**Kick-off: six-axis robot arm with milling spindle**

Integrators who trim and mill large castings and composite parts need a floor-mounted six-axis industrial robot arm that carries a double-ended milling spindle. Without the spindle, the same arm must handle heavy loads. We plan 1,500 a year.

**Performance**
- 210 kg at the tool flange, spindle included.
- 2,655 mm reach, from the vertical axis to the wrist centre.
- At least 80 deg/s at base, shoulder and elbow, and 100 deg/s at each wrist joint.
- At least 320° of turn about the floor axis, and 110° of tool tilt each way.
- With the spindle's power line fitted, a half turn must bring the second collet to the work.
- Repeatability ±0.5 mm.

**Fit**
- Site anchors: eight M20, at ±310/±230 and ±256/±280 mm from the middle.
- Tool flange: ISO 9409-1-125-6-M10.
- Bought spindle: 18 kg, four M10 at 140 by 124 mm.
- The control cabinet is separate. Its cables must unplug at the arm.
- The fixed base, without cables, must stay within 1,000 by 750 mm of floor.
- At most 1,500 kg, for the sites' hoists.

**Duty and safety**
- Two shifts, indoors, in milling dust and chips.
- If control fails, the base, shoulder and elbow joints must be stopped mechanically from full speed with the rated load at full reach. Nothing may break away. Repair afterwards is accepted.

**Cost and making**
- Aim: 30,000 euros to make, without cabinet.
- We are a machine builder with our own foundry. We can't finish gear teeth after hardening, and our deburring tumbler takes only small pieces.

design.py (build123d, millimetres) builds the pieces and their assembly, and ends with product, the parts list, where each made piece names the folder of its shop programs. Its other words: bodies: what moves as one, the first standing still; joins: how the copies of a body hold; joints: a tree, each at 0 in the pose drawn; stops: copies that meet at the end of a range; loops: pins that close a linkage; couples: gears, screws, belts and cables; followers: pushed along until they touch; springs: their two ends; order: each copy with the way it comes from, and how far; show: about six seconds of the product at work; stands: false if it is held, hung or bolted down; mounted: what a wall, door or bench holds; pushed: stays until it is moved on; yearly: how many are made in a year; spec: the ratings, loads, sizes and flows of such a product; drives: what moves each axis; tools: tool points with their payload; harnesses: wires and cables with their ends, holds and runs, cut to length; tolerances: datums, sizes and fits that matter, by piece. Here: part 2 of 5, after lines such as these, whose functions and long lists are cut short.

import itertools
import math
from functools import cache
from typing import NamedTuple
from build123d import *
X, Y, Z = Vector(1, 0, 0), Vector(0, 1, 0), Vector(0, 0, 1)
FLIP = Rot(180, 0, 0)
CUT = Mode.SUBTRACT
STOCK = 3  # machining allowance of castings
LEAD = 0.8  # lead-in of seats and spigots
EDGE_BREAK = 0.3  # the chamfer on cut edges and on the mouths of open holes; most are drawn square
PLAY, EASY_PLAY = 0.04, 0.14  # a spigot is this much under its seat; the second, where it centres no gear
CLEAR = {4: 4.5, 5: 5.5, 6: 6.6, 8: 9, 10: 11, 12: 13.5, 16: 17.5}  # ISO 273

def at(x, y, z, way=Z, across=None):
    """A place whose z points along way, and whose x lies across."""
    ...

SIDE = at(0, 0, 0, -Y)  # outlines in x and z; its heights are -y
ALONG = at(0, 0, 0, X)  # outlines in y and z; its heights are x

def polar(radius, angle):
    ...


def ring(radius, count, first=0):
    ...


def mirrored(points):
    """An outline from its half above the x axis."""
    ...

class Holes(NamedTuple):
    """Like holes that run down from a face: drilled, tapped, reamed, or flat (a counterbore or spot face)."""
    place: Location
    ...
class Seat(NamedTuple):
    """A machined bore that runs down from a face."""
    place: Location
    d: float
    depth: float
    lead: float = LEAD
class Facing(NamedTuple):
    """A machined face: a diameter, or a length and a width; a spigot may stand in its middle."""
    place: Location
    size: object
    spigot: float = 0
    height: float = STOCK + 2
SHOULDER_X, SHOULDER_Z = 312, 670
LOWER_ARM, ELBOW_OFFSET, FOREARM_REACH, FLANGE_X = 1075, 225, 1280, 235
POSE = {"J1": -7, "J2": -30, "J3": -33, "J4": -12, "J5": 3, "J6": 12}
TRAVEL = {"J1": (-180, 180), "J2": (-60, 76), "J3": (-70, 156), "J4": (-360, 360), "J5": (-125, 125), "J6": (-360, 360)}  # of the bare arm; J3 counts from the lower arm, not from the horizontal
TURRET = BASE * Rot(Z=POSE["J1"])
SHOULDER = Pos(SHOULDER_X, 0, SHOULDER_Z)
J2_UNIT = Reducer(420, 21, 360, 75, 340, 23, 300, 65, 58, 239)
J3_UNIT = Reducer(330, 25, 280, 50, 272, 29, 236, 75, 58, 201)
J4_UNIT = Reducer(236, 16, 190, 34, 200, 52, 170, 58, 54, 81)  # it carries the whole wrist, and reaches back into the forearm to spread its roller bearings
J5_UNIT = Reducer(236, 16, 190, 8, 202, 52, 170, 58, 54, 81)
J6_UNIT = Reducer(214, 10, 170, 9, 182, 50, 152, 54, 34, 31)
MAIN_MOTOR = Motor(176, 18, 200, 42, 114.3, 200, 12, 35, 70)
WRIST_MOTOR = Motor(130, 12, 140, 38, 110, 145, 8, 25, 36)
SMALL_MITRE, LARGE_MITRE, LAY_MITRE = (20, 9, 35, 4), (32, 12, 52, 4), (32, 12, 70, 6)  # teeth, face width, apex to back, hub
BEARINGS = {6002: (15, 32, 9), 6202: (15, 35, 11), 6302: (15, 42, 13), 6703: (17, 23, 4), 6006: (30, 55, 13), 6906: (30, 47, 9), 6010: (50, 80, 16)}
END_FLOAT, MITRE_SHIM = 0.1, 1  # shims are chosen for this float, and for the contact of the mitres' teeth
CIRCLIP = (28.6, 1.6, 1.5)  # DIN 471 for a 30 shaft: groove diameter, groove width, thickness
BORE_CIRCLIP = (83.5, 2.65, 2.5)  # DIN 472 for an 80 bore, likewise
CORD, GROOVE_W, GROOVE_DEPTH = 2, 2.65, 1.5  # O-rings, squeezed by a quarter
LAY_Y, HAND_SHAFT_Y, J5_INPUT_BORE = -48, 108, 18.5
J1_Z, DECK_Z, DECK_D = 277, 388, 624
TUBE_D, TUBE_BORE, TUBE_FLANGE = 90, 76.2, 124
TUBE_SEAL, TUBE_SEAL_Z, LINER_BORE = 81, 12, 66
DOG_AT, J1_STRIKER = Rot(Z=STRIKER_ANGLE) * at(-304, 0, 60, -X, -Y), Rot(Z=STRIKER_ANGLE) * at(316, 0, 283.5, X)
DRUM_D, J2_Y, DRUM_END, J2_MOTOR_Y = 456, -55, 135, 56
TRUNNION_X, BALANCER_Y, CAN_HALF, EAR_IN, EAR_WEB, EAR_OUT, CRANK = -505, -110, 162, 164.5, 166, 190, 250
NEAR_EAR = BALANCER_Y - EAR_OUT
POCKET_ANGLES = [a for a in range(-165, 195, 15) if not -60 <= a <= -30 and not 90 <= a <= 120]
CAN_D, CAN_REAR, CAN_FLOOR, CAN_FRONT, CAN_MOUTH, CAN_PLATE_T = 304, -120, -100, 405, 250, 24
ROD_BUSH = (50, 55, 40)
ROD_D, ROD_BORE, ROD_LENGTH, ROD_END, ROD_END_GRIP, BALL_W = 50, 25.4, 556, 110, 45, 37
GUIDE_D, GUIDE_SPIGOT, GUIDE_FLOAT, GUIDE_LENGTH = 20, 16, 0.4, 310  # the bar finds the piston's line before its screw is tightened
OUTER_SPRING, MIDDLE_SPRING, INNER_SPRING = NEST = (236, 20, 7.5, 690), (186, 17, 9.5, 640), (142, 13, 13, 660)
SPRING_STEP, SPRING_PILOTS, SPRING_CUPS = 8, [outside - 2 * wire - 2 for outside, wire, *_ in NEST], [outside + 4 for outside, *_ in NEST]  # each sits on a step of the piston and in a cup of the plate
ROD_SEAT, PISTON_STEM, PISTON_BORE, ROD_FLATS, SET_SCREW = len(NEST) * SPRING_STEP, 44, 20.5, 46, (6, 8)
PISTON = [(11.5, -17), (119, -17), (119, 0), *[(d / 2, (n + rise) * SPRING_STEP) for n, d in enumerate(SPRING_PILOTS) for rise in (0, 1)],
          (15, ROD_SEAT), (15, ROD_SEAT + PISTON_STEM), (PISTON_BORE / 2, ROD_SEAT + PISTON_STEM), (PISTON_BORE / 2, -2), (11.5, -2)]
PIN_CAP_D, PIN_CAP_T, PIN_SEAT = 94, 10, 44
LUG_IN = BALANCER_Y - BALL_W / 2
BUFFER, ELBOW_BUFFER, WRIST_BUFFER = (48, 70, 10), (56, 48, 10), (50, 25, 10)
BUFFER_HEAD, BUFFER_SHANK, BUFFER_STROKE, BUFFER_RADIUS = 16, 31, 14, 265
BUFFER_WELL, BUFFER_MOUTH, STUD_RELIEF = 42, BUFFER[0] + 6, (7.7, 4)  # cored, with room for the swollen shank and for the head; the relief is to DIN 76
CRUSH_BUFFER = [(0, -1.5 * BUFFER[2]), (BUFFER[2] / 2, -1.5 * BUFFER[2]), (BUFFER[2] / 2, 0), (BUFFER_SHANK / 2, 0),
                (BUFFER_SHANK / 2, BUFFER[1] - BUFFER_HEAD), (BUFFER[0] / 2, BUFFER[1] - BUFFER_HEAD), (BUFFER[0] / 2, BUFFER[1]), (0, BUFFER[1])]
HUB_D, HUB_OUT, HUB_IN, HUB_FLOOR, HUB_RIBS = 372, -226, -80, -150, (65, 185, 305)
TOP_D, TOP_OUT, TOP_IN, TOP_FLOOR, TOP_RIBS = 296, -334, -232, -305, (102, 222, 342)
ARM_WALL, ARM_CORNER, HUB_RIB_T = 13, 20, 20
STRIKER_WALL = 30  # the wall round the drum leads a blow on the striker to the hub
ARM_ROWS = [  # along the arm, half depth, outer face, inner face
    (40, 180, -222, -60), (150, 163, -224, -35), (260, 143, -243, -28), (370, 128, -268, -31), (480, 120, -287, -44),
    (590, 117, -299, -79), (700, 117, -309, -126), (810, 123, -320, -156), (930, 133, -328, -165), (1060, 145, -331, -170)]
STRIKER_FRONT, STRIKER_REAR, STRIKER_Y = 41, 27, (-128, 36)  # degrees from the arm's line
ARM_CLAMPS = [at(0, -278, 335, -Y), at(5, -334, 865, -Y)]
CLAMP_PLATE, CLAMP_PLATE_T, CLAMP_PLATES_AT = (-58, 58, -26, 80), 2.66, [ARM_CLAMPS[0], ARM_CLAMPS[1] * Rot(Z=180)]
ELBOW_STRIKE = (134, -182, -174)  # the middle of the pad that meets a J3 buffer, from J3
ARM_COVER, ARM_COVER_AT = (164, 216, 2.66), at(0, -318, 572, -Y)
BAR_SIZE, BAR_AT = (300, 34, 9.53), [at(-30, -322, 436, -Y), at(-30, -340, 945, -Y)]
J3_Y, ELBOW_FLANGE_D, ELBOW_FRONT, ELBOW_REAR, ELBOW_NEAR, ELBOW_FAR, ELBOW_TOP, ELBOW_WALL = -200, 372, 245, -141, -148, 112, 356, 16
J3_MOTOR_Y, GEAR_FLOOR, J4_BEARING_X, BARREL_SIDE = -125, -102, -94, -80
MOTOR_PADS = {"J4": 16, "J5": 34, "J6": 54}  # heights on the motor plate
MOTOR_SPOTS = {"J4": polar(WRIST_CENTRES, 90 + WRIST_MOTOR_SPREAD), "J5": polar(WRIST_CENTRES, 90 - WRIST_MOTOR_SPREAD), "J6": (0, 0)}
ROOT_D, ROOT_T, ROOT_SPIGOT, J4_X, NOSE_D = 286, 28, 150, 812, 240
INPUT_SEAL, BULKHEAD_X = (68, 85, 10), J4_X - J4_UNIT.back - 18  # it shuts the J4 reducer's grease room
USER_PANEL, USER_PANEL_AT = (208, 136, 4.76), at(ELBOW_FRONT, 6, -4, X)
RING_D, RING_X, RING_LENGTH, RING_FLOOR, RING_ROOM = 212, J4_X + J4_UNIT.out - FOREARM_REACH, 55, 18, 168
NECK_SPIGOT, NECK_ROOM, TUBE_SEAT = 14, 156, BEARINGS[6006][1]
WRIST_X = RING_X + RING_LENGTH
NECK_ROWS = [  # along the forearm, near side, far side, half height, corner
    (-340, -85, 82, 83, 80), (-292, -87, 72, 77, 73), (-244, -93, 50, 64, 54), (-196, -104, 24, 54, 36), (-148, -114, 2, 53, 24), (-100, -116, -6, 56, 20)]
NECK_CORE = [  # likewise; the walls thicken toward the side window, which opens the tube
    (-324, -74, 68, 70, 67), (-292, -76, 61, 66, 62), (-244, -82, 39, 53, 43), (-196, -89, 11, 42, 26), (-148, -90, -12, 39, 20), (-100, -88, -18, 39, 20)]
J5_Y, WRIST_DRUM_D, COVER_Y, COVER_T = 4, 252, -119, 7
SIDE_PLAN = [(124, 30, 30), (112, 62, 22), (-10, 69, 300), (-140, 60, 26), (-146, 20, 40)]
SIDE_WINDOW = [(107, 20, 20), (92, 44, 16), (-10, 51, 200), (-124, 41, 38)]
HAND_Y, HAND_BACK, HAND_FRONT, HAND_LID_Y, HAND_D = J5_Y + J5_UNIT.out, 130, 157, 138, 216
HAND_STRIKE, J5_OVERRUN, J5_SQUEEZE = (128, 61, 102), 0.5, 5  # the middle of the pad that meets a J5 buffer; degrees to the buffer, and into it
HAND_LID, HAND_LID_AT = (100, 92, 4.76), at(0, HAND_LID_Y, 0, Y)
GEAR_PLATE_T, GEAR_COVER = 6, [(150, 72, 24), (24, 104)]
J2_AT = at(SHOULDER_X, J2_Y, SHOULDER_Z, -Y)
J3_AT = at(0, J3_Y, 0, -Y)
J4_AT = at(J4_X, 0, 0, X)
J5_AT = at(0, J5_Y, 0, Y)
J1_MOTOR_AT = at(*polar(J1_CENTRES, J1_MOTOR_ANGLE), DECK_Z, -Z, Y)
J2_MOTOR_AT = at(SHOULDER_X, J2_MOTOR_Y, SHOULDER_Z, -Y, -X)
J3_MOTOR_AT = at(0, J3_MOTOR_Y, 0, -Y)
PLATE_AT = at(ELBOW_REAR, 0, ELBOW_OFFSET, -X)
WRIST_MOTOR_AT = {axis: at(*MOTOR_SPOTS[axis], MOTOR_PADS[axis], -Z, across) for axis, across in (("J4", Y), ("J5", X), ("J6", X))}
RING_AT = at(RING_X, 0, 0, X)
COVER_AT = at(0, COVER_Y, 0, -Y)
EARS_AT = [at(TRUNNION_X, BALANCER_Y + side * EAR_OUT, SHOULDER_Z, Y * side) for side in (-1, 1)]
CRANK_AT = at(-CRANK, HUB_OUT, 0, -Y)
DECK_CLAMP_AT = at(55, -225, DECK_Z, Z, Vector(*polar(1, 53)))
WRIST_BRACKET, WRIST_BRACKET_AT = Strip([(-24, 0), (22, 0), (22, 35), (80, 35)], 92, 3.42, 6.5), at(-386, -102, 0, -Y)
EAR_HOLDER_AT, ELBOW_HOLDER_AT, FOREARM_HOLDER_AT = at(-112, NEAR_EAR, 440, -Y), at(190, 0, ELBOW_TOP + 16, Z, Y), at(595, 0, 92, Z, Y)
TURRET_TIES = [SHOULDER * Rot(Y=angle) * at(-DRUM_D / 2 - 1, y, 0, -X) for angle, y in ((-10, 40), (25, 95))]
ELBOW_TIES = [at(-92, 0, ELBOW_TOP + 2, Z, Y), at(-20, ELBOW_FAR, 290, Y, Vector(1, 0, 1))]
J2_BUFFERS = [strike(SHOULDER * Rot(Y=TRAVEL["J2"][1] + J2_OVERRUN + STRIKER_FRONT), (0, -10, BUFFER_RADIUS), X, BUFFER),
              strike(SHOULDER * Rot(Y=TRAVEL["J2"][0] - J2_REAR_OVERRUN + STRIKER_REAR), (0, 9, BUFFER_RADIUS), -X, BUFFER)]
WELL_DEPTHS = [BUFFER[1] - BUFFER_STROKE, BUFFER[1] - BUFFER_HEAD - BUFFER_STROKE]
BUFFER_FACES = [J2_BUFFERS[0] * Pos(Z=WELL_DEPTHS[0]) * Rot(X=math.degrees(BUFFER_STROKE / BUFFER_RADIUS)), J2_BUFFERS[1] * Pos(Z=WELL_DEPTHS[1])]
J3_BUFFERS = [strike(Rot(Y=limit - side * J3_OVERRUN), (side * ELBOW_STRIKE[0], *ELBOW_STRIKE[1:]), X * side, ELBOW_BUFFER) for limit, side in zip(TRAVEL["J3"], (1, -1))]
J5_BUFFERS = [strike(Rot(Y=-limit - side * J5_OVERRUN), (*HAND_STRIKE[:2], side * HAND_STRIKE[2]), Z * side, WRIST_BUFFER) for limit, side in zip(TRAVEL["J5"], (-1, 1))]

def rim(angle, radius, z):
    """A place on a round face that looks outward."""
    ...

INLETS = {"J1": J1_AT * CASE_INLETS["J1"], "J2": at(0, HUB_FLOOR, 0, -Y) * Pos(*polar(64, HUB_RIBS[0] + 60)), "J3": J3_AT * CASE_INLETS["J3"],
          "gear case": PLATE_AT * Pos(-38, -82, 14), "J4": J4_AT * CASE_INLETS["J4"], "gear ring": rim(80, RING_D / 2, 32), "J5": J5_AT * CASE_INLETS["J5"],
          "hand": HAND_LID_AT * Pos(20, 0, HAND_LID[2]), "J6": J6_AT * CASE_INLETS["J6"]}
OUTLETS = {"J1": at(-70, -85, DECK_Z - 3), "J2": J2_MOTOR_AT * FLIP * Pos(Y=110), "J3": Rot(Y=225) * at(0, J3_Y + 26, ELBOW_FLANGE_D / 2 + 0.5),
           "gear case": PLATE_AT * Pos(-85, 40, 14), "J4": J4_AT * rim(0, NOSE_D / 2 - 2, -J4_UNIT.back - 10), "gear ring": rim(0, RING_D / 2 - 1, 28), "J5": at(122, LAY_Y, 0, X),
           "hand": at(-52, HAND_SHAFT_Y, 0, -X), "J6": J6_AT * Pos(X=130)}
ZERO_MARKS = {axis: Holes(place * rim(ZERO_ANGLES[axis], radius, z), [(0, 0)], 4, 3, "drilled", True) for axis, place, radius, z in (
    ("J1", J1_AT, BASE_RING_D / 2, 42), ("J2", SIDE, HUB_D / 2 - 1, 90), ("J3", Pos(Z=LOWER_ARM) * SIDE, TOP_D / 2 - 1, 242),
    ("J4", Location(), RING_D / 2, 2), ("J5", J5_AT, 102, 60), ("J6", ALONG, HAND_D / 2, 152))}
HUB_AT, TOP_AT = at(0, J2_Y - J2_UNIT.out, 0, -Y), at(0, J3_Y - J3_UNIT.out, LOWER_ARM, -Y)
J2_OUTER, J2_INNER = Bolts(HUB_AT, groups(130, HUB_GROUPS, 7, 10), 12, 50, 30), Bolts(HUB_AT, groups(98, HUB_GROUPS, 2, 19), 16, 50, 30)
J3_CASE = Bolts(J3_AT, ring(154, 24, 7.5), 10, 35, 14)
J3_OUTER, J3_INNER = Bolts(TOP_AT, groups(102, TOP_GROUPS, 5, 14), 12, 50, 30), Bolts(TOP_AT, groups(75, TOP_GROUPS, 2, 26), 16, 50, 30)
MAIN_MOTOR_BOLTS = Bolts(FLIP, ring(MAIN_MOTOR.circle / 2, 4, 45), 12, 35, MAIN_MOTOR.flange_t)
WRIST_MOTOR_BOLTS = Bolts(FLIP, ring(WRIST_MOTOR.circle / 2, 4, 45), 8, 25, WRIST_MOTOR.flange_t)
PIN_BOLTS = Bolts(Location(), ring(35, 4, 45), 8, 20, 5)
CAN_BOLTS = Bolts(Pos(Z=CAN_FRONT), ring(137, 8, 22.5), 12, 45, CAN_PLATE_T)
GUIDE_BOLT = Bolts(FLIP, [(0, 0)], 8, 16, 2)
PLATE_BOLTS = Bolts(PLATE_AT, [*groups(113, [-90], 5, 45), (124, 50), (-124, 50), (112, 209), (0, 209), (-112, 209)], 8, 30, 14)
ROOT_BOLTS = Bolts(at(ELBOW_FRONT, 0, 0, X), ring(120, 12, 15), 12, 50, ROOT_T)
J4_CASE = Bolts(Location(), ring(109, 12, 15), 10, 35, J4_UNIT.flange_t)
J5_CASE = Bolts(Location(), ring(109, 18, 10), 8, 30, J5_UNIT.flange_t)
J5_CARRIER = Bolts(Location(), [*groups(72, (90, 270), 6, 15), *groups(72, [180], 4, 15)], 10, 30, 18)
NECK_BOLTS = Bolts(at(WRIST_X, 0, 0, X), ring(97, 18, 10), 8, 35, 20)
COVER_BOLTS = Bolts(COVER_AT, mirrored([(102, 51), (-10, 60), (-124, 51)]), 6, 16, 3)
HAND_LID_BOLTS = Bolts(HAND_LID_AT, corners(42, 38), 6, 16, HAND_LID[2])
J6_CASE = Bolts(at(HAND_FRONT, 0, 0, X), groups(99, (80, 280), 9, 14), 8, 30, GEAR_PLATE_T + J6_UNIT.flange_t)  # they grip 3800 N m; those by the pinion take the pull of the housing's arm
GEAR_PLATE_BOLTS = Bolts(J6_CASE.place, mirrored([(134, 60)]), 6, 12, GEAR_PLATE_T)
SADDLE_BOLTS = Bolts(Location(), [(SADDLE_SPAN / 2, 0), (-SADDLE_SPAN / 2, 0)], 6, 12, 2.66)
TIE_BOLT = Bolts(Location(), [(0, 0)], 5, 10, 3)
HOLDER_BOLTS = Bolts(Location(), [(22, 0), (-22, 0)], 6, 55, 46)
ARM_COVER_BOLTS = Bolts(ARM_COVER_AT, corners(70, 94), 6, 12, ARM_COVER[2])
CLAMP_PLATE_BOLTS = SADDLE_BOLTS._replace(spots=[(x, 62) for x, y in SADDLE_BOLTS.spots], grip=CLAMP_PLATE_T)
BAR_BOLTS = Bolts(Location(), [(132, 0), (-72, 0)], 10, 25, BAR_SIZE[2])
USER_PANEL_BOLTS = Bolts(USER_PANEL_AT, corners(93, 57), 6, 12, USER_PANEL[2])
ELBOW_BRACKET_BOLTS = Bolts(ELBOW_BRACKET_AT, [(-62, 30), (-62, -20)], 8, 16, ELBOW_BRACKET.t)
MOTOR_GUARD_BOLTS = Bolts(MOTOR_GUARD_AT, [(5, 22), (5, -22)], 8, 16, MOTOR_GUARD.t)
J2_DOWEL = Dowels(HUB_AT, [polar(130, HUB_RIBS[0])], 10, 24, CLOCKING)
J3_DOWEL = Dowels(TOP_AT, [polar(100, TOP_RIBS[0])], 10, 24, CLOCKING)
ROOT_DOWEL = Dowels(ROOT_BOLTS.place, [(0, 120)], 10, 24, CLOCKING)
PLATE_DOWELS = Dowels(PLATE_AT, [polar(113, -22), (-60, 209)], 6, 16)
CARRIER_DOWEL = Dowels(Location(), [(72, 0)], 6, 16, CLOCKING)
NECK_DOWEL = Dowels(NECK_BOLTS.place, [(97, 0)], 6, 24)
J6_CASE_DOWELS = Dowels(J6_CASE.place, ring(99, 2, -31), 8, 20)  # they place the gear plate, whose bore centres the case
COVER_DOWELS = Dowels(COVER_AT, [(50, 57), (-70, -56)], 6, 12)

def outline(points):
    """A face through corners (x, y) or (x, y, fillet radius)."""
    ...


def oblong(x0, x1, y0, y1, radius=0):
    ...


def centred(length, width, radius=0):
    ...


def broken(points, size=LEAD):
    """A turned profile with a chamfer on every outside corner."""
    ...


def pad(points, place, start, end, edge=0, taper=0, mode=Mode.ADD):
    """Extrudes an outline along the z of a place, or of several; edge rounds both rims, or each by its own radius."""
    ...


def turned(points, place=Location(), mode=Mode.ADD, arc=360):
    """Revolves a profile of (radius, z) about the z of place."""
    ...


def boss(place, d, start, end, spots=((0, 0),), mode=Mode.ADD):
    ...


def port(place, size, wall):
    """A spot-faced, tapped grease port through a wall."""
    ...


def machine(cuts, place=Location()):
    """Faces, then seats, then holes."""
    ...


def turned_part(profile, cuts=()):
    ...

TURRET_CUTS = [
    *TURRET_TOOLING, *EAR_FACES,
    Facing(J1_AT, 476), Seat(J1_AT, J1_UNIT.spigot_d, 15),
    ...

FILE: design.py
@cache
def turret_casting():
    with BuildPart() as turret:
        turned([(0, J1_Z - STOCK), (234, J1_Z - STOCK), (236, J1_Z + 1), (280, J1_Z + 1, 4), (281, 304, 4), (273, 306), (305, 364), (DECK_D / 2 - 1, 365, 3), (DECK_D / 2, DECK_Z - 2, 6), (0, DECK_Z - 2)], Rot(Z=105))
        turned([(258, 309, 6), (290, 309), (320, 363), (290, 363, 6)], Rot(Z=-65), CUT, 40)
        turned([(246, 290), (246, 254, 3), (266, 254, 3), (268, 290)], Rot(Z=-28), arc=78)  # the skirt
        pad([(56, 372), (286, 372), (420, 480), (312, 670), (104, 590), (56, 490, 200)], SIDE, 8 - DRUM_END, -J2_Y - 3, edge=8)
        turned([(0, STOCK), (DRUM_D / 2, STOCK, 3), (DRUM_D / 2 - 3, J2_Y - DRUM_END, 10), (0, J2_Y - DRUM_END)], J2_AT * Rot(Z=-120))
        for place, (low, high, tip), root in zip(BUFFER_FACES, ((-30, 48, 42), (-39, 21, 46)), ([(306, 376), (280, 480)], [(77, 740, 100), (92, 676), (170, 790)])):
            inner, outer = sorted(((place * Pos(Y=y)).position for y in (-42, 42)), key=lambda p: (p - SHOULDER.position).length)
            heel, toe = inner * 1.3 - outer * 0.3, outer - Plane(place).z_dir * tip
            pad([(heel.X, heel.Z), (outer.X, outer.Z, 6), (toe.X, toe.Z, 10), *root], SIDE, low, high, edge=4)
        for place in J2_BUFFERS:
            turned([(0, 0), (BUFFER_WELL / 2, 0, 3), (BUFFER_WELL / 2, BUFFER[1]), (0, BUFFER[1])], place, CUT)
        boss(J2_BUFFERS[0], BUFFER_MOUTH, WELL_DEPTHS[0] - BUFFER_HEAD - 2, BUFFER[1], mode=CUT)
        turned([(0, 10), (177, 10), (177, -27), (184, -30), (183, -80, 5), (54, -80), (54, -200), (0, -200)], J2_AT, CUT)
        turned([(0, -STOCK), (126, -STOCK), (130, 13), (206, 13, 12), (210, -100), (0, -100)], J2_MOTOR_AT, CUT)
        pad(oblong(-40, 40, 116, 214), J2_MOTOR_AT, 0, 15)  # the motor's seat is fed through it as the iron freezes
        with BuildPart():  # the balancer's fork
            pad(oblong(-400, -20, NEAR_EAR + 6, BALANCER_Y + EAR_OUT - 6, 10), Location(), 366, DECK_Z - 3)
            for side, front in ((-1, -28), (1, -160)):
                ear = [(front, 362, 6), (front, 556 - (front + 28) * 0.36, 20), (-470, 716, 60), (-535, 735, 44), (-566, 660, 50), (-412, 438, 80), (-402, 362, 8)]
                y = sorted(-BALANCER_Y - side * offset for offset in (EAR_WEB, EAR_OUT - 3))
                pad(ear, SIDE, *y, edge=4)
                y = sorted(-BALANCER_Y - side * offset for offset in (EAR_WEB - 10, EAR_OUT - 10))
                pad([(front - 4, 566 - (front + 24) * 0.36), (-420, 708), (-440, 686), (front - 4, 538 - (front + 24) * 0.36)], SIDE, *y, edge=3)
            for ear in EARS_AT:
                boss(ear, 98, -10, STOCK)
                boss(ear, 60, EAR_IN - EAR_OUT - STOCK, -10)
            for x0, x1, z0, z1 in ((-322, -214, 490, 546), (-400, -376, 370, 446), (-284, -230, 380, 408), (-216, -190, 440, 489)):
                pad(oblong(x0, x1, z0, z1, 7), SIDE, -NEAR_EAR - 10, -NEAR_EAR, edge=(0, 2))
            pad(oblong(-146, -32, 404, 530, 7), SIDE, -NEAR_EAR - 10, -NEAR_EAR + STOCK)
        boss(Location(), 152, DECK_Z - 2, SHOULDER_Z, mode=CUT)
        boss(Location(), 132, DECK_Z - 10, DECK_Z)
        pad(centred(182, 182, 14), J1_MOTOR_AT * FLIP, -12, STOCK)
        pad(centred(120, 54, 8), DECK_CLAMP_AT, -10, STOCK)
        for place in TURRET_TIES:
            boss(place, 28, -8, 0)
        boss(J1_MOTOR_AT, 116, 10, 84)
        turned([(0, 260), (192, 260), (192, J1_Z + 12), (186, J1_Z + 16), (134, J1_Z + 16, 4), (133, 364, 6), (50, 364), (50, 400), (0, 400)], mode=CUT)
        turned([(0, -10), (54, -10), (54, 5), (43, 5), (43, 100), (0, 100)], J1_MOTOR_AT, CUT)
        for x, top in ((88, 468), (212, 438)):
            pad([(x, 396, 6), (x + 78, 396, 8), (x + 112, top - 18, 8), (x + 66, top, 8)], SIDE, 28 - DRUM_END, 70, mode=CUT)
        pad([(98, 400, 8), (182, 400, 8), (196, 440, 8), (180, 486, 10), (112, 562, 8), (86, 500, 30)], SIDE, 30 - DRUM_END, 14, mode=CUT)
        pad([(218, 400, 6), (286, 400, 6), (286, 430, 6), (222, 450, 8)], SIDE, 30 - DRUM_END, 14, mode=CUT)
        pad([(224, 404, 6), (296, 404, 8), (352, 462, 4), (222, 474, 6)], SIDE, -33, 18, mode=CUT)
        pad([(336, 414, 4), (440, 450, 8), (492, 548, 6), (400, 476, 20)], SIDE, -31, 32, mode=CUT)
        for first, reach in ((-66, 242), (84, 258)):
            turned(oblong(120, reach, 316, 362, 6), Rot(Z=first), CUT, 42)
        pad(centred(38, 43, 4), J1_STRIKER, -58, 0, edge=(0, 3))
        with BuildPart(mode=Mode.PRIVATE) as pocket:
            loft([ALONG * Pos(Z=x) * outline(oblong(-half, half, low, high, 6)) for x, half, low, high in ((150, 9, 313, 358), (320, 30, 309, 362))])
        add([Rot(Z=angle) * pocket.solid() for angle in POCKET_ANGLES], mode=CUT)
    return turret.part


def make_turret():
    with BuildPart() as turret:
        add(turret_casting())
        machine(TURRET_CUTS)
        turned([(DRUM_D / 2 - EDGE_BREAK - 1, 1), (DRUM_D / 2 + 1, -EDGE_BREAK - 1), (DRUM_D / 2 + 1, 1)], J2_AT * Rot(Z=-120), CUT)  # the drum's rim is broken
    return turret.part


def make_j2_buffer():
    with BuildPart() as buffer:
        turned(broken(CRUSH_BUFFER))
        turned(oblong(STUD_RELIEF[0] / 2, BUFFER[2], -STUD_RELIEF[1], 0), mode=CUT)
    return buffer.part


# ---------------------------------------------------------------- lower arm
HUB_FACE, TOP_FACE, RIM_BOSS = at(0, HUB_OUT, 0, -Y), at(0, TOP_OUT, LOWER_ARM, -Y), 1.5
ARM_TOOLING = [Holes(at(0, -300, 722, -Y), [(126, 0), (-126, 0)], 9, 32),
               *[Holes(at(0, y, 0, Y * side), [polar(172, 10 * side), polar(172, -178 * side)], 9, 74) for y, side in ((HUB_OUT - RIM_BOSS, -1), (HUB_IN, 1))]]  # hold-down holes in the hub
ARM_FOOT = HUB_FACE * Pos(*polar(172, -48), 0.5)  # what is left of a tooling foot
RIM_HOLE = Holes(HUB_FACE * Pos(Z=RIM_BOSS), [polar(172, -86)], 8, 12, "tapped", True)
ARM_CUTS = [
    *ARM_TOOLING, RIM_HOLE, ZERO_MARKS["J2"], ZERO_MARKS["J3"], *port(INLETS["J2"], 6, 31),
    Seat(at(0, HUB_IN, 0, Y), J2_UNIT.out_d, HUB_IN - J2_Y + J2_UNIT.out), Seat(at(0, TOP_IN, LOWER_ARM, Y), J3_UNIT.out_d, TOP_IN - J3_Y + J3_UNIT.out),
    Facing(at(-CRANK, LUG_IN, 0, Y), 76), Facing(CRANK_AT, 104), Seat(CRANK_AT, PIN_SEAT, 60), Seat(CRANK_AT * Pos(Z=-60), 30, 40),
    *[Facing(place, (130, 64)) for place in ARM_CLAMPS], *[Facing(place * Pos(x, y), 26) for place in CLAMP_PLATES_AT for x, y in CLAMP_PLATE_BOLTS.spots],
    *[Facing(ARM_COVER_AT * Pos(x, y), 30) for x, y in ARM_COVER_BOLTS.spots], *[Facing(place * Pos(x, y), 36) for place in BAR_AT for x, y in BAR_BOLTS.spots],
    *[cut for bolts in (J2_OUTER, J2_INNER, J3_OUTER, J3_INNER) for cut in (bolts.sunk(), bolts.clear())], J2_DOWEL.above(), J3_DOWEL.above(),
    PIN_BOLTS.on(CRANK_AT).tapped(), *[bolts.on(place).tapped() for bolts in (SADDLE_BOLTS, CLAMP_PLATE_BOLTS) for place in CLAMP_PLATES_AT],
    ARM_COVER_BOLTS.tapped(), BAR_BOLTS.on(BAR_AT[0]).tapped(), BAR_BOLTS.on(BAR_AT[1]).tapped(28)]  # the upper bar's holes go through the wall


def arm_beam(rows, wall=0, drum_wall=0):
    """The beam between the hubs, or the room inside it."""
    with BuildPart(mode=Mode.PRIVATE) as beam:
        loft([Pos(Z=z) * outline(oblong(wall - half, half - wall, outer + wall, inner - wall, ARM_CORNER - wall / 2)) for z, half, outer, inner in rows])
        turned([(0, -drum_wall), (DRUM_D / 2 + 6 + drum_wall, -drum_wall, 5 + drum_wall), (DRUM_D / 2 + 9 + drum_wall, 120), (0, 120)], at(0, HUB_IN - 1, 0, Y), CUT)
        turned([(0, -wall), (ELBOW_FLANGE_D / 2 + 6 + wall, -wall, 5), (ELBOW_FLANGE_D / 2 + 9 + wall, 120), (0, 120)], at(0, TOP_IN - 1, LOWER_ARM, Y), CUT)
        trough = [(0, -290 - 3 * wall), (70 + wall, -110, 300), (70 + wall, 110, 300), (0, 290 + 3 * wall)]
        turned(trough, Pos(0, -322, 590) * Rot(X=6) * Rot(Z=-90), CUT)  # the harness lies here
    return beam.part


def hub_pocket(face, d, depth, ribs, boss_d):
    """A dish with three petals for the screw heads, between three ribs."""
    with BuildPart(mode=Mode.PRIVATE) as pocket:
        turned([(0, 12), (0, 8 - depth), (boss_d / 2 - 16, 8 - depth, 5), (boss_d / 2 - 9, 20 - depth, 4), (boss_d / 2 + 14, 20 - depth, 6), (d / 2 - 16, -4, 6), (d / 2 + 3, -3), (d / 2 + 14, 12)], Rot(Z=ribs[0]))
        sections = []
        for z, inset in ((-depth, depth / 7), (-1, 0)):
            with BuildSketch(Plane.XY.offset(z), mode=Mode.PRIVATE) as section:
                Circle(d / 2 - inset)
                Circle(boss_d / 2 + inset / 2, mode=CUT)
                with Locations(((HUB_RIB_T + inset) / 2 / math.sin(math.radians(60)), 0)):
                    Polygon((0, 0), polar(d, -60), (d, 0), polar(d, 60), align=None, mode=Mode.INTERSECT)
                fillet([corner for corner in section.vertices() if abs(corner.Y) > 1], 22)
            sections.append(section.sketch.face())
        with BuildPart(mode=Mode.PRIVATE) as petal:
            loft(sections, ruled=True)
            fillet(petal.edges().group_by(Axis.Z)[0], 6)
        add([Rot(Z=angle + 60) * petal.solid() for angle in ribs])
    return face * pocket.part


@cache
def lower_arm_casting():
    with BuildPart() as arm:
        add(arm_beam(ARM_ROWS))
        for face, d, width in ((HUB_FACE, HUB_D, HUB_IN - HUB_OUT), (TOP_FACE, TOP_D, TOP_IN - TOP_OUT)):
            turned([(0, 0), (d / 2, 0, 8), (d / 2 - 2, -width, 4), (0, -width)], face * Rot(Z=90 if face is HUB_FACE else -90))
        pad(mirrored([(-120, 125), (-200, 72, 80), (-CRANK - 53, 46, 50)]), SIDE, 10 - LUG_IN, -HUB_OUT - 2, edge=6)
        boss(CRANK_AT, 98, -10, STOCK)
        boss(at(-CRANK, LUG_IN, 0, Y), 64, -14, STOCK)
        with BuildPart():
            pad([polar(190, 90 - STRIKER_FRONT), (*polar(308, 90 - STRIKER_FRONT), 6), (*polar(324, 90 - STRIKER_REAR), 6), polar(190, 90 - STRIKER_REAR)], SIDE, -STRIKER_Y[1], -STRIKER_Y[0], edge=5)
            boss(at(0, HUB_IN - 2, 0, Y), DRUM_D + 22, 0, 150, mode=CUT)
        for place in CLAMP_PLATES_AT:
            pad(centred(122, 56, 8), place, -32, STOCK)
            boss(place, 20, -32, STOCK, CLAMP_PLATE_BOLTS.spots)
        x, y, z = ELBOW_STRIKE
        for side in (1, -1):
            pad([(side * x, z + 28), (side * x, z - 28), (side * (x - 30), z - 40), (side * (x - 30), z + 4)], Pos(Z=LOWER_ARM) * SIDE, -y - 29, 29 - y, edge=2)
        boss(ARM_COVER_AT, 24, -48, STOCK, ARM_COVER_BOLTS.spots)
        for place in BAR_AT:
            boss(place, 30, -56, STOCK, BAR_BOLTS.spots)
        boss(ARM_TOOLING[0].place, 32, -30, 0, ARM_TOOLING[0].spots)
        with BuildPart(mode=CUT):
            add(arm_beam([(112, 169, -222, -42), *ARM_ROWS[2:-1], (990, 138, -329, -168)], ARM_WALL, STRIKER_WALL))
            boss(HUB_FACE, HUB_D - 10, -250, 20, mode=CUT)
            pad([(160, 200), (160, 300), (100, 300, 40), (20, 240)], SIDE, 0, -STRIKER_Y[0] - 30, mode=CUT)  # the striker's root
            boss(TOP_FACE, TOP_D - 6, -250, 20, mode=CUT)
        add(hub_pocket(HUB_FACE, HUB_D - 46, HUB_FLOOR - HUB_OUT - 2, HUB_RIBS, 88), mode=CUT)
        add(hub_pocket(TOP_FACE, TOP_D - 38, TOP_FLOOR - TOP_OUT - 2, TOP_RIBS, 84), mode=CUT)
        boss(HUB_FACE, 26, -76, RIM_BOSS, [*ARM_TOOLING[1].spots, *RIM_HOLE.spots])
        boss(ARM_FOOT, 26, -20, 0)
        for place, d in ((HUB_AT, J2_UNIT.out_d), (TOP_AT, J3_UNIT.out_d)):
            turned([(0, -STOCK), (d / 2 - STOCK, -STOCK, 3), (d / 2 - STOCK, -44), (0, -44)], place, CUT)
        turned([(0, 10), (PIN_SEAT / 2 - STOCK, 10), (PIN_SEAT / 2 - STOCK, -56), (12, -57), (12, -110), (0, -110)], CRANK_AT, CUT)
        pad(mirrored([(-189, 20, 60), (-176, 72, 5), (-214, 50, 8)]), SIDE, -LUG_IN, -HUB_OUT - 40, mode=CUT)
        pad(oblong(-78, 38, -206, -164, 10), Location(), 125, 225, mode=CUT)  # core window
        boss(at(0, -190, 740, Y), 96, 0, 80, mode=CUT)  # core window
    return arm.part


def make_lower_arm():
    with BuildPart() as arm:
        add(lower_arm_casting())
        machine(ARM_CUTS)
    return arm.part


# ---------------------------------------------------------------- elbow
ROOT_AT = at(ELBOW_FRONT, 0, ELBOW_OFFSET, X)
GEAR_CASE = [(123, -123, 122), (123, 20, 30), (138, 48, 30), (138, 221, 18), (-138, 221, 18), (-138, 48, 30), (-123, 20, 30), (-123, -123, 122)]
BRACKET_PADS = [(at(116, BARREL_SIDE, 303, -Y), 112, 82), (at(-22, BARREL_SIDE, 258, -Y), 60, 76)]
ELBOW_DRAINS = Holes(at(-108, 6, -28, -X), [(-64, 0), (-22, 14), (22, 14), (64, 0)], 9, 17)
CIRCLIP_GROOVE = Facing(at(J4_BEARING_X - BORE_CIRCLIP[1], 0, ELBOW_OFFSET, X), BORE_CIRCLIP[0], height=BORE_CIRCLIP[1])
ELBOW_OPEN_HOLES = [Holes(J3_AT, ring(176, 24), 6, 8, "tapped", True), Holes(at(85, -26, -138, -Z), [(0, 0)], 20, 24)]

ELBOW_CUTS = [
    ELBOW_DRAINS, CIRCLIP_GROOVE,
    Facing(J3_AT, ELBOW_FLANGE_D + 6), Seat(J3_AT, J3_UNIT.spigot_d, 24), Facing(J3_MOTOR_AT * FLIP, (180, 180)), Seat(J3_MOTOR_AT * FLIP, MAIN_MOTOR.pilot, 22),
    Facing(ROOT_AT, ROOT_D + 8), Seat(ROOT_AT, ROOT_SPIGOT, 8), Facing(USER_PANEL_AT, (220, 146)),
    Facing(PLATE_AT * Pos(Y=49), (280, 356), height=24), Seat(at(GEAR_FLOOR, 0, ELBOW_OFFSET, -X), BEARINGS[6010][1] - 0.02, J4_BEARING_X + BEARINGS[6010][2] - GEAR_FLOOR),
    *[Facing(place, (length + 6, width + 6)) for place, length, width in BRACKET_PADS],
    J3_CASE.tapped(), MAIN_MOTOR_BOLTS.on(J3_MOTOR_AT * FLIP).tapped(23), ROOT_BOLTS.on(ROOT_AT).tapped(), ROOT_DOWEL.on(ROOT_AT).below(), USER_PANEL_BOLTS.tapped(),
    PLATE_BOLTS.tapped(), PLATE_DOWELS.below(), ELBOW_BRACKET_BOLTS.tapped(20), MOTOR_GUARD_BOLTS.tapped(20), HOLDER_BOLTS.on(ELBOW_HOLDER_AT).tapped(),
    *[Holes(place * Pos(Z=-depth) * FLIP, [(0, 0)], d, length, kind, kind == "drilled") for place in J3_BUFFERS for depth, d, length, kind in ((50, CLEAR[ELBOW_BUFFER[2]], 35, "drilled"), (15, ELBOW_BUFFER[2], 15, "tapped"))],
    *port(OUTLETS["J3"], 12, 47)[1:], *[TIE_BOLT.on(place).tapped() for place in ELBOW_TIES], *ELBOW_OPEN_HOLES]


@cache
def elbow_casting():
    front, wall = ELBOW_FRONT - 3, ELBOW_WALL
    with BuildPart() as elbow:
        pad([(-108, -138, 40), (70, -138, 300), (front, -102, 14), (front, 186, 14), (-108, 186, 14)], SIDE, -ELBOW_FAR, -ELBOW_NEAR, edge=9)
        pad(oblong(BARREL_SIDE + 2, ELBOW_FAR - 2, 120, ELBOW_TOP, 24), at(0, 0, 0, X), -106, front - 4, edge=6)
        turned([(0, STOCK), (ROOT_D / 2, STOCK, 2), (ROOT_D / 2, -36, 8), (70, -70), (0, -70)], ROOT_AT)
        pad(GEAR_CASE, PLATE_AT, -59, STOCK, edge=3)
        turned([(0, STOCK), (ELBOW_FLANGE_D / 2, STOCK, 3), (ELBOW_FLANGE_D / 2, -36, 6), (166, -42, 6), (146, -74, 8), (0, -74)], J3_AT)
        with BuildPart():  # one lug carries both buffers
            flanks = []
            for place in J3_BUFFERS:
                inner, outer = sorted(((place * Pos(Y=y)).position for y in (-30, 30)), key=lambda p: p.length)
                heel, toe = inner * 1.5 - outer * 0.5, outer * 0.85 + inner * 0.15 - Plane(place).z_dir * 18
                flanks.append([(heel.X, heel.Z), (outer.X, outer.Z, 4), (toe.X, toe.Z, 8)])
            pad(flanks[0] + flanks[1][::-1], SIDE, 132, ELBOW_BUFFER[0] / 2 + 2 - ELBOW_STRIKE[1], edge=3)
            boss(J3_AT, ELBOW_FLANGE_D + 8, -1, 20, mode=CUT)
            split(bisect_by=Plane.YZ.offset(front - 1), keep=Keep.BOTTOM)
        pad(centred(USER_PANEL[0], USER_PANEL[1] + 2, 8), USER_PANEL_AT, -19, STOCK)
        for place, length, width in BRACKET_PADS:
            pad(centred(length, width, 8), place, -14, STOCK)
        pad(centred(64, 36, 6), ELBOW_HOLDER_AT, -24, 0)
        for place in ELBOW_TIES:
            boss(place, 28, -8, 0)
        boss(OUTLETS["J3"], 26, -30, 0)
        pad([(-92, -122, 24), (68, -122, 280), (front - wall, -89, 10), (front - wall, 72, 10), (190, 130, 10), (-92, 130, 10)], SIDE, wall - ELBOW_FAR, -J3_MOTOR_Y + 2, mode=CUT)
        pad(oblong(-92, 146, -100, 100, 16), SIDE, -160, 0, mode=CUT)  # the motor's window
        pad(oblong(146, 196, -130, -82, 20), Location(), 70, 200, mode=CUT)  # the user lines go down here
        pad(centred(174, 174, 26), J3_MOTOR_AT * FLIP, -8, STOCK)
        pad(oblong(BARREL_SIDE + 2 + wall, ELBOW_FAR - 2 - wall, 146, ELBOW_TOP - wall, 14), at(0, 0, 0, X), -68, 196, edge=8, mode=CUT)
        turned([(0, 10), (72, 10), (72, -60), (35, -60), (35, -360), (0, -360)], ROOT_AT, CUT)
        pad(centred(160, 96, 10), USER_PANEL_AT, -30, 10, mode=CUT)
        turned([(0, 10), (137, 10), (137, -21), (143, -24), (142, -54, 3), (54, -54), (54, -90), (0, -90)], J3_AT, CUT)
        boss(PLATE_AT, 208, ELBOW_REAR - GEAR_FLOOR, 10, mode=CUT)
        boss(PLATE_AT, 114, ELBOW_REAR - GEAR_FLOOR, 10, [MOTOR_SPOTS["J4"], MOTOR_SPOTS["J5"]], CUT)
    return elbow.part


def make_elbow_housing():
    with BuildPart() as elbow:
        add(elbow_casting())
        machine(ELBOW_CUTS)
    return elbow.part


MOTOR_FACES = [place * FLIP for place in WRIST_MOTOR_AT.values()]
PLATE_CUTS = [
    Facing(Pos(Y=49) * FLIP, (290, 356)), Seat(FLIP, BEARINGS[6906][1], 19), *[Facing(face, (133, 133)) for face in MOTOR_FACES],
    *[Seat(face, WRIST_MOTOR.pilot, 7 if axis == "J6" else height + 0.5) for face, (axis, height) in zip(MOTOR_FACES, MOTOR_PADS.items())],  # the pinions come out with their motors
    *port(PLATE_AT.inverse() * INLETS["gear case"], 6, 16), *port(PLATE_AT.inverse() * OUTLETS["gear case"], 12, 15),
    PLATE_BOLTS.on().sunk(play=1), PLATE_BOLTS.on().clear(), PLATE_DOWELS.on().above(), *[WRIST_MOTOR_BOLTS.on(face).tapped(17 * (face is MOTOR_FACES[0])) for face in MOTOR_FACES]]


@cache
def motor_plate_casting():
    with BuildPart() as plate:
        pad(GEAR_CASE, Location(), -STOCK, 15.5, taper=2)
        for axis, height in MOTOR_PADS.items():
            pad(centred(130, 130, 14), Pos(*MOTOR_SPOTS[axis]), 10, height + STOCK, taper=2)
            turned([(0, -10), (19.5 if axis == "J6" else 50, -10), (21.5 if axis == "J6" else 52, 60), (0, 60)], Pos(*MOTOR_SPOTS[axis]), CUT)
        turned([(0, 18), (46, 18, 5), (48, 60), (0, 60)], Location(), CUT)
    return plate.part


def make_motor_plate():
    with BuildPart() as plate:
        add(motor_plate_casting())
        machine(PLATE_CUTS)
    return plate.part


# ---------------------------------------------------------------- forearm
JACKING_HOLES = Holes(at(ELBOW_FRONT, 0, 0, -X), ring(131, 3, 90), 8, ROOT_T + 3, "tapped")
FOREARM_CUTS = [
    Facing(at(ELBOW_FRONT - 6, 0, 0, -X), ROOT_SPIGOT + 16), Facing(at(ELBOW_FRONT, 0, 0, -X), ROOT_D + 8, ROOT_SPIGOT - EASY_PLAY, 8),
    Facing(J4_AT, NOSE_D + 8), Seat(J4_AT, J4_UNIT.spigot_d, J4_UNIT.back + 2), Seat(at(BULKHEAD_X, 0, 0, X), *INPUT_SEAL[1:]), *port(OUTLETS["J4"], 12, 36)[1:], JACKING_HOLES,
    ROOT_BOLTS.sunk(), ROOT_BOLTS.clear(), ROOT_DOWEL.above(), J4_CASE.on(J4_AT).tapped(), HOLDER_BOLTS.on(FOREARM_HOLDER_AT).tapped()]


@cache
def forearm_casting():
    root, nose, floor = ELBOW_FRONT - STOCK, J4_X + STOCK, J4_X - J4_UNIT.back - 2 + STOCK
    with BuildPart() as forearm:
        turned([(62, root - 6), (78, root - 6), (78, root), (ROOT_D / 2, root), (ROOT_D / 2, root + ROOT_T + 5, 4), (103, root + ROOT_T + 5, 4), (101, 318, 60), (82, 372, 70), (81, 452, 20), (76, 464, 20),
                (75, 690, 120), (99, 764, 30), (NOSE_D / 2, 782, 4), (NOSE_D / 2, nose), (92, nose), (92, floor), (84, floor - 2), (82, BULKHEAD_X, 4), (39, BULKHEAD_X),
                (39, BULKHEAD_X - 14), (79, BULKHEAD_X - 14, 6), (62, 695, 100), (62, 380, 70), (84, 315, 30), (84, 276, 10), (62, 266, 4)], ALONG * Rot(Z=-90))
        pad(centred(62, 44, 10), FOREARM_HOLDER_AT, -26, 0)
        boss(OUTLETS["J4"], 24, -24, 0)
    return forearm.part


def make_forearm():
    with BuildPart() as forearm:
        add(forearm_casting())
        machine(FOREARM_CUTS)
    return forearm.part


# ---------------------------------------------------------------- wrist
BEARING_SPACER = (15, 20, 20)  # it parts the two bearings on the front end of J6's shaft
BEARING_SPAN = BEARINGS[6002][2] + BEARING_SPACER[2]
NECK_FLOOR, ROD_SEAT_DEPTH = WRIST_X + 3, 14 + BEARING_SPAN
LAY_REAR, WEB_X = -347, -LAY_MITRE[2] - MITRE_SHIM
MITRE_ROOM, MITRE_ROOM_FILLET = [*SIDE_WINDOW[:-1], (WEB_X + 4, 46, 16)], 14
WEB_SEAT = Seat(at(WEB_X - 20, LAY_Y, 0, -X), TUBE_SEAT, 20, 0)  # a cast funnel leads into it
J5_THROUGH, J5_BLIND = (J5_CASE._replace(place=J5_AT, spots=[(x, y) for x, y in J5_CASE.spots if (abs(y) > 66 or x < -100) == open_end]) for open_end in (True, False))
WRIST_CUTS = [
    Facing(J5_AT, WRIST_DRUM_D + 6), Seat(J5_AT, J5_UNIT.spigot_d, 9), Facing(COVER_AT * Pos(X=-11), (282, 150)),
    Facing(at(WRIST_X - NECK_SPIGOT, 0, 0, -X), RING_ROOM + 16), Facing(at(WRIST_X, 0, 0, -X), RING_D + 8, RING_ROOM - PLAY, NECK_SPIGOT + 1),
    Seat(at(WRIST_X - NECK_SPIGOT, 0, 0, -X), NECK_ROOM, NECK_FLOOR - WRIST_X + NECK_SPIGOT, 0),
    Seat(at(NECK_FLOOR, 0, 0, -X), 32, ROD_SEAT_DEPTH), Seat(at(NECK_FLOOR, LAY_Y, 0, -X), TUBE_SEAT, 26, 0.5), WEB_SEAT,
    *[Holes(place, [(0, 0)], WRIST_BUFFER[2], 18, "tapped", True) for place in J5_BUFFERS],
    Holes(at(NECK_FLOOR + ROD_SEAT_DEPTH, 0, 0, -X), [(0, 0)], 24, 7), *port(OUTLETS["J5"], 12, 16)[1:],
    NECK_BOLTS.sunk(play=1), NECK_BOLTS.clear(), NECK_DOWEL.above(), J5_THROUGH.tapped(34), J5_BLIND.tapped(), COVER_BOLTS.tapped(), COVER_DOWELS.below()]


def neck(rows):
    return [ALONG * Pos(Z=x) * outline(oblong(near, far, -half, half, corner)) for x, near, far, half, corner in rows]


def hand_sweep(room):
    """Takes away where the hand's back comes when a buffer is squeezed flat."""
    for side in (1, -1):
        with BuildPart(mode=Mode.PRIVATE) as back:
            turned([(0, HAND_BACK - room), (89 + room / 2, HAND_BACK - room), (HAND_D / 2 + room, 146 - room / 2, 3 + room), (HAND_D / 2 + room, 190), (0, 190)], ALONG)
        add(Rot(Y=side * (TRAVEL["J5"][1] + J5_OVERRUN + J5_SQUEEZE)) * back.part, mode=CUT)


@cache
def wrist_casting():
    with BuildPart() as wrist:
        loft(neck(NECK_ROWS))
        half = WRIST_BUFFER[0] / 2 + 2
        toe, heel = sorted(((J5_BUFFERS[1] * Pos(Y=y)).position for y in (-half, half)), key=lambda p: p.Z)
        pad(mirrored([(toe.X, toe.Z, 4), (heel.X, heel.Z, 4), (heel.X - 84, 18, 12)]), SIDE, -HAND_STRIKE[1] - half, 20, edge=(2, 0))  # the post of J5's buffers spans the neck from wall to wall
        hand_sweep(1)
        rear, spigot = WRIST_X - STOCK, WRIST_X - STOCK - NECK_SPIGOT
        turned([(0, rear), (NECK_ROOM / 2 - STOCK, rear), (NECK_ROOM / 2 - STOCK, spigot), (RING_ROOM / 2 + STOCK, spigot), (RING_ROOM / 2 + STOCK, rear),
                (RING_D / 2, rear), (RING_D / 2, WRIST_X + 22, 3), (0, WRIST_X + 22)], ALONG)
        pad(mirrored(SIDE_PLAN), SIDE, 6, STOCK - COVER_Y, edge=(14, 0))
        turned([(0, STOCK), (WRIST_DRUM_D / 2, STOCK, 2), (WRIST_DRUM_D / 2, -14, 6), (72, -52, 50), (58, -92), (0, -92)], J5_AT)
        boss(OUTLETS["J5"], 24, 0, 8, mode=CUT)
        with BuildPart(mode=CUT):
            loft(neck(NECK_CORE))
            hand_sweep(14)
        pad(mirrored(SIDE_WINDOW), SIDE, 60, 140, mode=CUT)
        pad(mirrored(MITRE_ROOM), SIDE, 19, 140, edge=(MITRE_ROOM_FILLET, 0), mode=CUT)
        turned([(0, 10), (92, 10), (92, -10), (86, -24, 8), (48, -48), (0, -48)], J5_AT, CUT)
        pad([(-12, -56), (-12, 56), (-60, 56), (-86, 20, 16), (-86, -20, 16), (-60, -56)], ALONG, WEB_X - 20, WEB_X + 4)  # the lay tube's bearing web
        boss(ALONG, 46, WRIST_X + 22, NECK_FLOOR + ROD_SEAT_DEPTH + 5)
        boss(ALONG, 18, rear, NECK_FLOOR + ROD_SEAT_DEPTH + 5, mode=CUT)
        core, relief = TUBE_SEAT / 2 - STOCK, TUBE_SEAT / 2 + 1
        turned([(0, rear), (core, rear), (core, -332), (relief, -328), (relief, WEB_X - 19), (core, WEB_X - 11), (core, WEB_X + 8), (0, WEB_X + 8)], Pos(Y=LAY_Y) * ALONG, CUT)
    return wrist.part


def make_wrist_body():
    with BuildPart() as wrist:
        add(wrist_casting())
        machine(WRIST_CUTS)
        chamfer(wrist.faces().sort_by(Axis.X)[0].outer_wire().edges(), LEAD)
    return wrist.part


COVER_PLUGS = [(-92, 30), (-92, -30), (92, 0)]
COVER_CUTS = [Facing(Pos(-11, 0, COVER_T), (290, 150)), Facing(FLIP, 330, 48, 20), Facing(Pos(Z=-18) * FLIP, 60), Seat(Pos(Z=-18) * FLIP, 32, 9), Seat(Pos(Z=-9) * FLIP, 24, 3, 0),
              COVER_BOLTS.on().sunk(), COVER_BOLTS.on().clear(), COVER_DOWELS.on().above(8), Holes(Pos(Z=COVER_T), COVER_PLUGS, 12, 8, "tapped")]


@cache
def wrist_cover_casting():
    with BuildPart() as cover:
        pad(mirrored(SIDE_PLAN), Location(), -STOCK, COVER_T + 1.5, edge=(0, 8))
        turned([(0, 0), (28, 0), (27, -18 - STOCK), (0, -18 - STOCK)])
    return cover.part


def make_wrist_cover():
    with BuildPart() as cover:
        add(wrist_cover_casting())
        machine(COVER_CUTS)
    return cover.part


HAND_AT, HAND_FACE = at(0, HAND_Y, 0, Y), J6_CASE.place
CROSS_SEAT = Seat(at(0, HAND_Y, 0, -Y), 32, 10 + END_FLOAT)  # its shoulder faces that in the wrist cover: the cross shaft is held between them
J6_THROUGH, J6_BLIND = (J6_CASE._replace(spots=[(x, y) for x, y in J6_CASE.spots if (x < 40) == open_end]) for open_end in (True, False))
HAND_CUTS = [
    Facing(at(0, HAND_Y - 4, 0, -Y), 212), Seat(at(0, HAND_Y - 4, 0, -Y), J5_UNIT.out_d, 4), CROSS_SEAT, Seat(CROSS_SEAT.place * Pos(Z=-CROSS_SEAT.depth), 27, 5, 0),
    Facing(HAND_LID_AT, (112, 104)), *port(OUTLETS["hand"], 12, 17)[1:], ZERO_MARKS["J5"], ZERO_MARKS["J6"],
    Facing(HAND_FACE * Pos(X=20), (280, 240)), Seat(HAND_FACE, J6_UNIT.spigot_d + 1, 18, 0), Seat(HAND_FACE * Pos(X=HAND_SHAFT_Y), 62, 18, 0),
    Seat(HAND_FACE * Pos(HAND_SHAFT_Y, 0, -18), 35, 13), Seat(HAND_FACE * Pos(HAND_SHAFT_Y, 0, -31), 32, 93, 0.5),
    J5_CARRIER.on(HAND_AT).sunk(), J5_CARRIER.on(HAND_AT).clear(), CARRIER_DOWEL.on(HAND_AT).above(), HAND_LID_BOLTS.tapped(),
    J6_THROUGH.tapped(22), J6_BLIND.tapped(), J6_CASE_DOWELS.below(), GEAR_PLATE_BOLTS.tapped()]


@cache
def tilting_housing_casting():
    with BuildPart() as hand:
        turned([(0, -4 - STOCK), (102, -4 - STOCK), (102, 20, 6), (0, 20)], HAND_AT)
        pad(mirrored([(146, 96), (10, 100)]), SIDE, -HAND_Y - 19, -HAND_Y + 2, edge=4)
        pad(oblong(-50, 148, -46, 46, 10), SIDE, 2 - HAND_LID_Y, -HAND_Y - 6, edge=4)
        pad(centred(HAND_LID[0] + 1, HAND_LID[1] + 1, 9), HAND_LID_AT, -22, STOCK)
        loft([ALONG * Pos(Z=x) * outline(oblong(64, y, -half, half, 9)) for x, y, half in ((62, 86, 52), (146, 130, 72))])
        turned([(0, HAND_BACK), (89, HAND_BACK), (HAND_D / 2, 146, 3), (HAND_D / 2, HAND_FRONT + STOCK), (0, HAND_FRONT + STOCK)], ALONG)
        pad(mirrored(GEAR_COVER), ALONG, 136, HAND_FRONT + STOCK, edge=(3, 0))
        x, y, z = HAND_STRIKE
        half = WRIST_BUFFER[0] / 2 + 1
        with BuildPart():  # a gusset ties the dish to the arm, and two pads on it meet the buffers
            pad([(56, HAND_Y), (HAND_BACK + 6, -4), (HAND_BACK + 6, HAND_Y)], Location(), -84, 84, edge=5)
            for side in (1, -1):
                pad([(x - half, side * z, 2), (x + half, side * z), (x + half, side * (z - 36)), (x - half - 40, side * (z - 20), 6)], SIDE, -y - half, half - y, edge=2)
            turned([(0, -40), (HAND_BACK + 1, -40), (HAND_BACK + 1, 6), (123, 6), (123, 30), (106, 36), (106, J5_UNIT.out + 30), (0, J5_UNIT.out + 30)], J5_AT, CUT)
        boss(OUTLETS["hand"], 24, -8, 0)
        pad(oblong(-36, 35.5, -32, 32, 8), SIDE, -160, -75.5, mode=CUT)
        boss(HAND_FACE, J6_UNIT.spigot_d - 2 * STOCK, -15, 10, mode=CUT)
        boss(HAND_FACE, 26, -130, 10, [(HAND_SHAFT_Y, 0)], CUT)
    return hand.part


def make_tilting_housing():
    with BuildPart() as hand:
        add(tilting_housing_casting())
        machine(HAND_CUTS)
    return hand.part


# ---------------------------------------------------------------- balancer
CAN_BOSSES = [at(0, side * CAN_HALF, 0, Y * side) for side in (-1, 1)]
CAN_VENTS = Holes(at(0, 0, CAN_REAR, -Z), ring(100, 6), 8, CAN_FLOOR - CAN_REAR + 1, "tapped")  # jacking screws in them take the springs' load off the pins for a change
CAN_CUTS = [Facing(Pos(Z=CAN_FRONT), CAN_D + 28), Seat(Pos(Z=CAN_FRONT), CAN_MOUTH, 7), *[cut for place in CAN_BOSSES for cut in (Facing(place, 96), Seat(place, PIN_SEAT, 42))],
            CAN_VENTS, Holes(at(0, 0, CAN_REAR, -Z), [(0, 0)], GUIDE_SPIGOT, CAN_FLOOR - CAN_REAR + 1), CAN_BOLTS.tapped()]
PLATE_SPIGOT, PLATE_STEPS = 5, [4 + n * SPRING_STEP for n in range(len(NEST))]
CAN_PLATE_CUTS = [Facing(Pos(Z=-PLATE_SPIGOT) * FLIP, CAN_MOUTH + 14), Facing(FLIP, CAN_D + 28, CAN_MOUTH - EASY_PLAY, PLATE_SPIGOT + STOCK),
                  *[Seat(Pos(Z=mouth) * FLIP, d, floor - mouth, 0) for d, mouth, floor in zip(SPRING_CUPS, [-PLATE_SPIGOT, *PLATE_STEPS], PLATE_STEPS)],
                  Seat(Pos(Z=PLATE_STEPS[-1]) * FLIP, ROD_BUSH[1], ROD_BUSH[2] + 1), CAN_BOLTS.on().sunk(), CAN_BOLTS.on().clear()]


def collar_flats(start, end):
    """The can's collar and its plate are flat on both sides."""
    sides, flat = [Location(), Rot(Z=180)], CAN_D / 2 - 1
    pad([(-76, flat - 20), (76, flat - 20), (54, flat + 1), (-54, flat + 1)], sides, start, end)
    pad(oblong(-60, 60, flat, CAN_D), sides, start - 20, end + 4, mode=CUT)


@cache
def can_casting():
    radius = CAN_D / 2
    with BuildPart() as can:
        turned([(0, CAN_REAR), (38, CAN_REAR), (42, CAN_REAR + 2), (radius - 2, CAN_REAR + 2, 36), (radius - 2, CAN_FRONT - 44, 20), (radius + 2, CAN_FRONT - 34, 10), (radius + 2, CAN_FRONT + STOCK), (0, CAN_FRONT + STOCK)])
        collar_flats(CAN_FRONT - 34, CAN_FRONT + STOCK)
        for place in CAN_BOSSES:
            boss(place, 84, -30, STOCK)
        turned([(0, CAN_FLOOR), (125, CAN_FLOOR, 4), (125, 40), (135, 70), (135, CAN_FRONT - 60), (122, CAN_FRONT - 38), (122, CAN_FRONT + 10), (0, CAN_FRONT + 10)], mode=CUT)
    return can.part


def make_balancer_can():
    with BuildPart() as can:
        add(can_casting())
        machine(CAN_CUTS)
    return can.part


@cache
def can_plate_casting():
    with BuildPart() as plate:
        cups = [(d / 2 - STOCK, z - STOCK) for d, *ends in zip(SPRING_CUPS, [-PLATE_SPIGOT, *PLATE_STEPS], PLATE_STEPS) for z in ends]
        core, nose = ROD_BUSH[1] / 2 - STOCK, PLATE_STEPS[-1] + ROD_BUSH[2]
        turned([(core, PLATE_STEPS[-1] - STOCK), *cups[::-1], (128, -PLATE_SPIGOT - STOCK), (128.5, -STOCK), (CAN_D / 2 + 2, -STOCK), (CAN_D / 2 + 1, CAN_PLATE_T + 2, 4),
                (118, CAN_PLATE_T + 2, 10), (70, 40, 10), (51, 40, 4), (50, nose, 3), (core, nose)])
        collar_flats(-STOCK, CAN_PLATE_T + 2)
    return plate.part


def make_balancer_plate():
    with BuildPart() as plate:
        add(can_plate_casting())
        machine(CAN_PLATE_CUTS)
    return plate.part


TRUNNION_PIN = [(0, -57), (20 - PLAY / 2, -57), (20 - PLAY / 2, -25), ((PIN_SEAT - PLAY) / 2, -25), ((PIN_SEAT - PLAY) / 2, 0), (PIN_CAP_D / 2, 0), (PIN_CAP_D / 2, PIN_CAP_T), (0, PIN_CAP_T)]
CRANK_PIN_LENGTH = BALANCER_Y + BALL_W / 2 - HUB_OUT
CRANK_PIN = [(0, -CRANK_PIN_LENGTH - 5), (15 - PLAY / 2, -CRANK_PIN_LENGTH - 5), (15 - PLAY / 2, -58), ((PIN_SEAT - PLAY) / 2, -58), *TRUNNION_PIN[4:]]
CRANK_GROOVE = oblong(CIRCLIP[0] / 2, 16, -CRANK_PIN_LENGTH - CIRCLIP[1], -CRANK_PIN_LENGTH)
PIN_CUTS = [PIN_BOLTS.sunk(PIN_CAP_T - PIN_BOLTS.grip), PIN_BOLTS.clear()]
GUIDE_BAR = [(0, 0), ((GUIDE_SPIGOT - GUIDE_FLOAT) / 2, 0), ((GUIDE_SPIGOT - GUIDE_FLOAT) / 2, CAN_FLOOR - CAN_REAR), ((GUIDE_D - PLAY) / 2, CAN_FLOOR - CAN_REAR), ((GUIDE_D - PLAY) / 2, GUIDE_LENGTH), (0, GUIDE_LENGTH)]
ROD_LOCK = Holes(rim(90, ROD_D / 2, 7), [(0, 0)], SET_SCREW[0], 11, "tapped")  # its set screw bears on the plain neck of the piston's stem
ROD_CUTS = [Holes(FLIP, [(0, 0)], 31, 15, "drilled", True), ROD_LOCK,
            *[Holes(end, [(0, 0)], 30, depth, "tapped", True) for end, depth in ((FLIP, PISTON_STEM + 6), (Pos(Z=ROD_LENGTH), ROD_END_GRIP + 6))]]  # M30 x 2
SPANNER_FLATS = [Facing(at(0, side * ROD_FLATS / 2, ROD_LENGTH - 20, Y * side, Z), (22, 50)) for side in (1, -1)]
PISTON_CUTS = [Holes(Pos(Z=PISTON[0][1]) * FLIP, ring(60, 2), 10, 10, "drilled", True)]  # for a pin spanner


def make_trunnion_pin():
    return turned_part(TRUNNION_PIN, PIN_CUTS)


def make_crank_pin():
    with BuildPart() as pin:
        turned(broken(CRANK_PIN))
        turned(CRANK_GROOVE, mode=CUT)
        machine(PIN_CUTS)
    return pin.part


def make_piston():
    return turned_part(PISTON, PISTON_CUTS)


def make_balancer_rod():
    with BuildPart() as rod:
        boss(Location(), ROD_D - PLAY, 0, ROD_LENGTH)
        boss(Location(), ROD_BORE, 0, ROD_LENGTH, mode=CUT)
        machine([*ROD_CUTS, *SPANNER_FLATS])
    return rod.part


def make_guide_bar():
    return turned_part(GUIDE_BAR, [GUIDE_BOLT.tapped()])


TRUNNION = Vector(TRUNNION_X, BALANCER_Y, SHOULDER_Z)
PULL = (SHOULDER * Rot(Y=POSE["J2"]) * Pos(-CRANK, BALANCER_Y)).position - TRUNNION
CAN = TURRET * at(*TRUNNION, PULL.normalized(), Y.cross(PULL))
PISTON_Z = PULL.length - (ROD_END - ROD_END_GRIP) - ROD_LENGTH - ROD_SEAT
SPRING_SEATS = [(PISTON_Z + n * SPRING_STEP, CAN_FRONT + PLATE_STEPS[n]) for n in range(len(NEST))]


def spring(size):
    (outside, wire, *_), (rear, front) = size, SPRING_SEATS[NEST.index(size)]
    with BuildPart() as coil:
        turned(oblong(outside / 2 - wire, outside / 2, 0, front - rear))
    return coil.part


def make_outer_spring():
    return spring(OUTER_SPRING)


def make_middle_spring():
    return spring(MIDDLE_SPRING)


def make_inner_spring():
    return spring(INNER_SPRING)


# ---------------------------------------------------------------- turned and milled pieces
TUBE_GROOVE = oblong(TUBE_D / 2 - GROOVE_DEPTH, TUBE_D, TUBE_SEAL_Z - GROOVE_W / 2, TUBE_SEAL_Z + GROOVE_W / 2)
RING_FLAT = RING_AT.inverse() * WRIST_BRACKET_AT
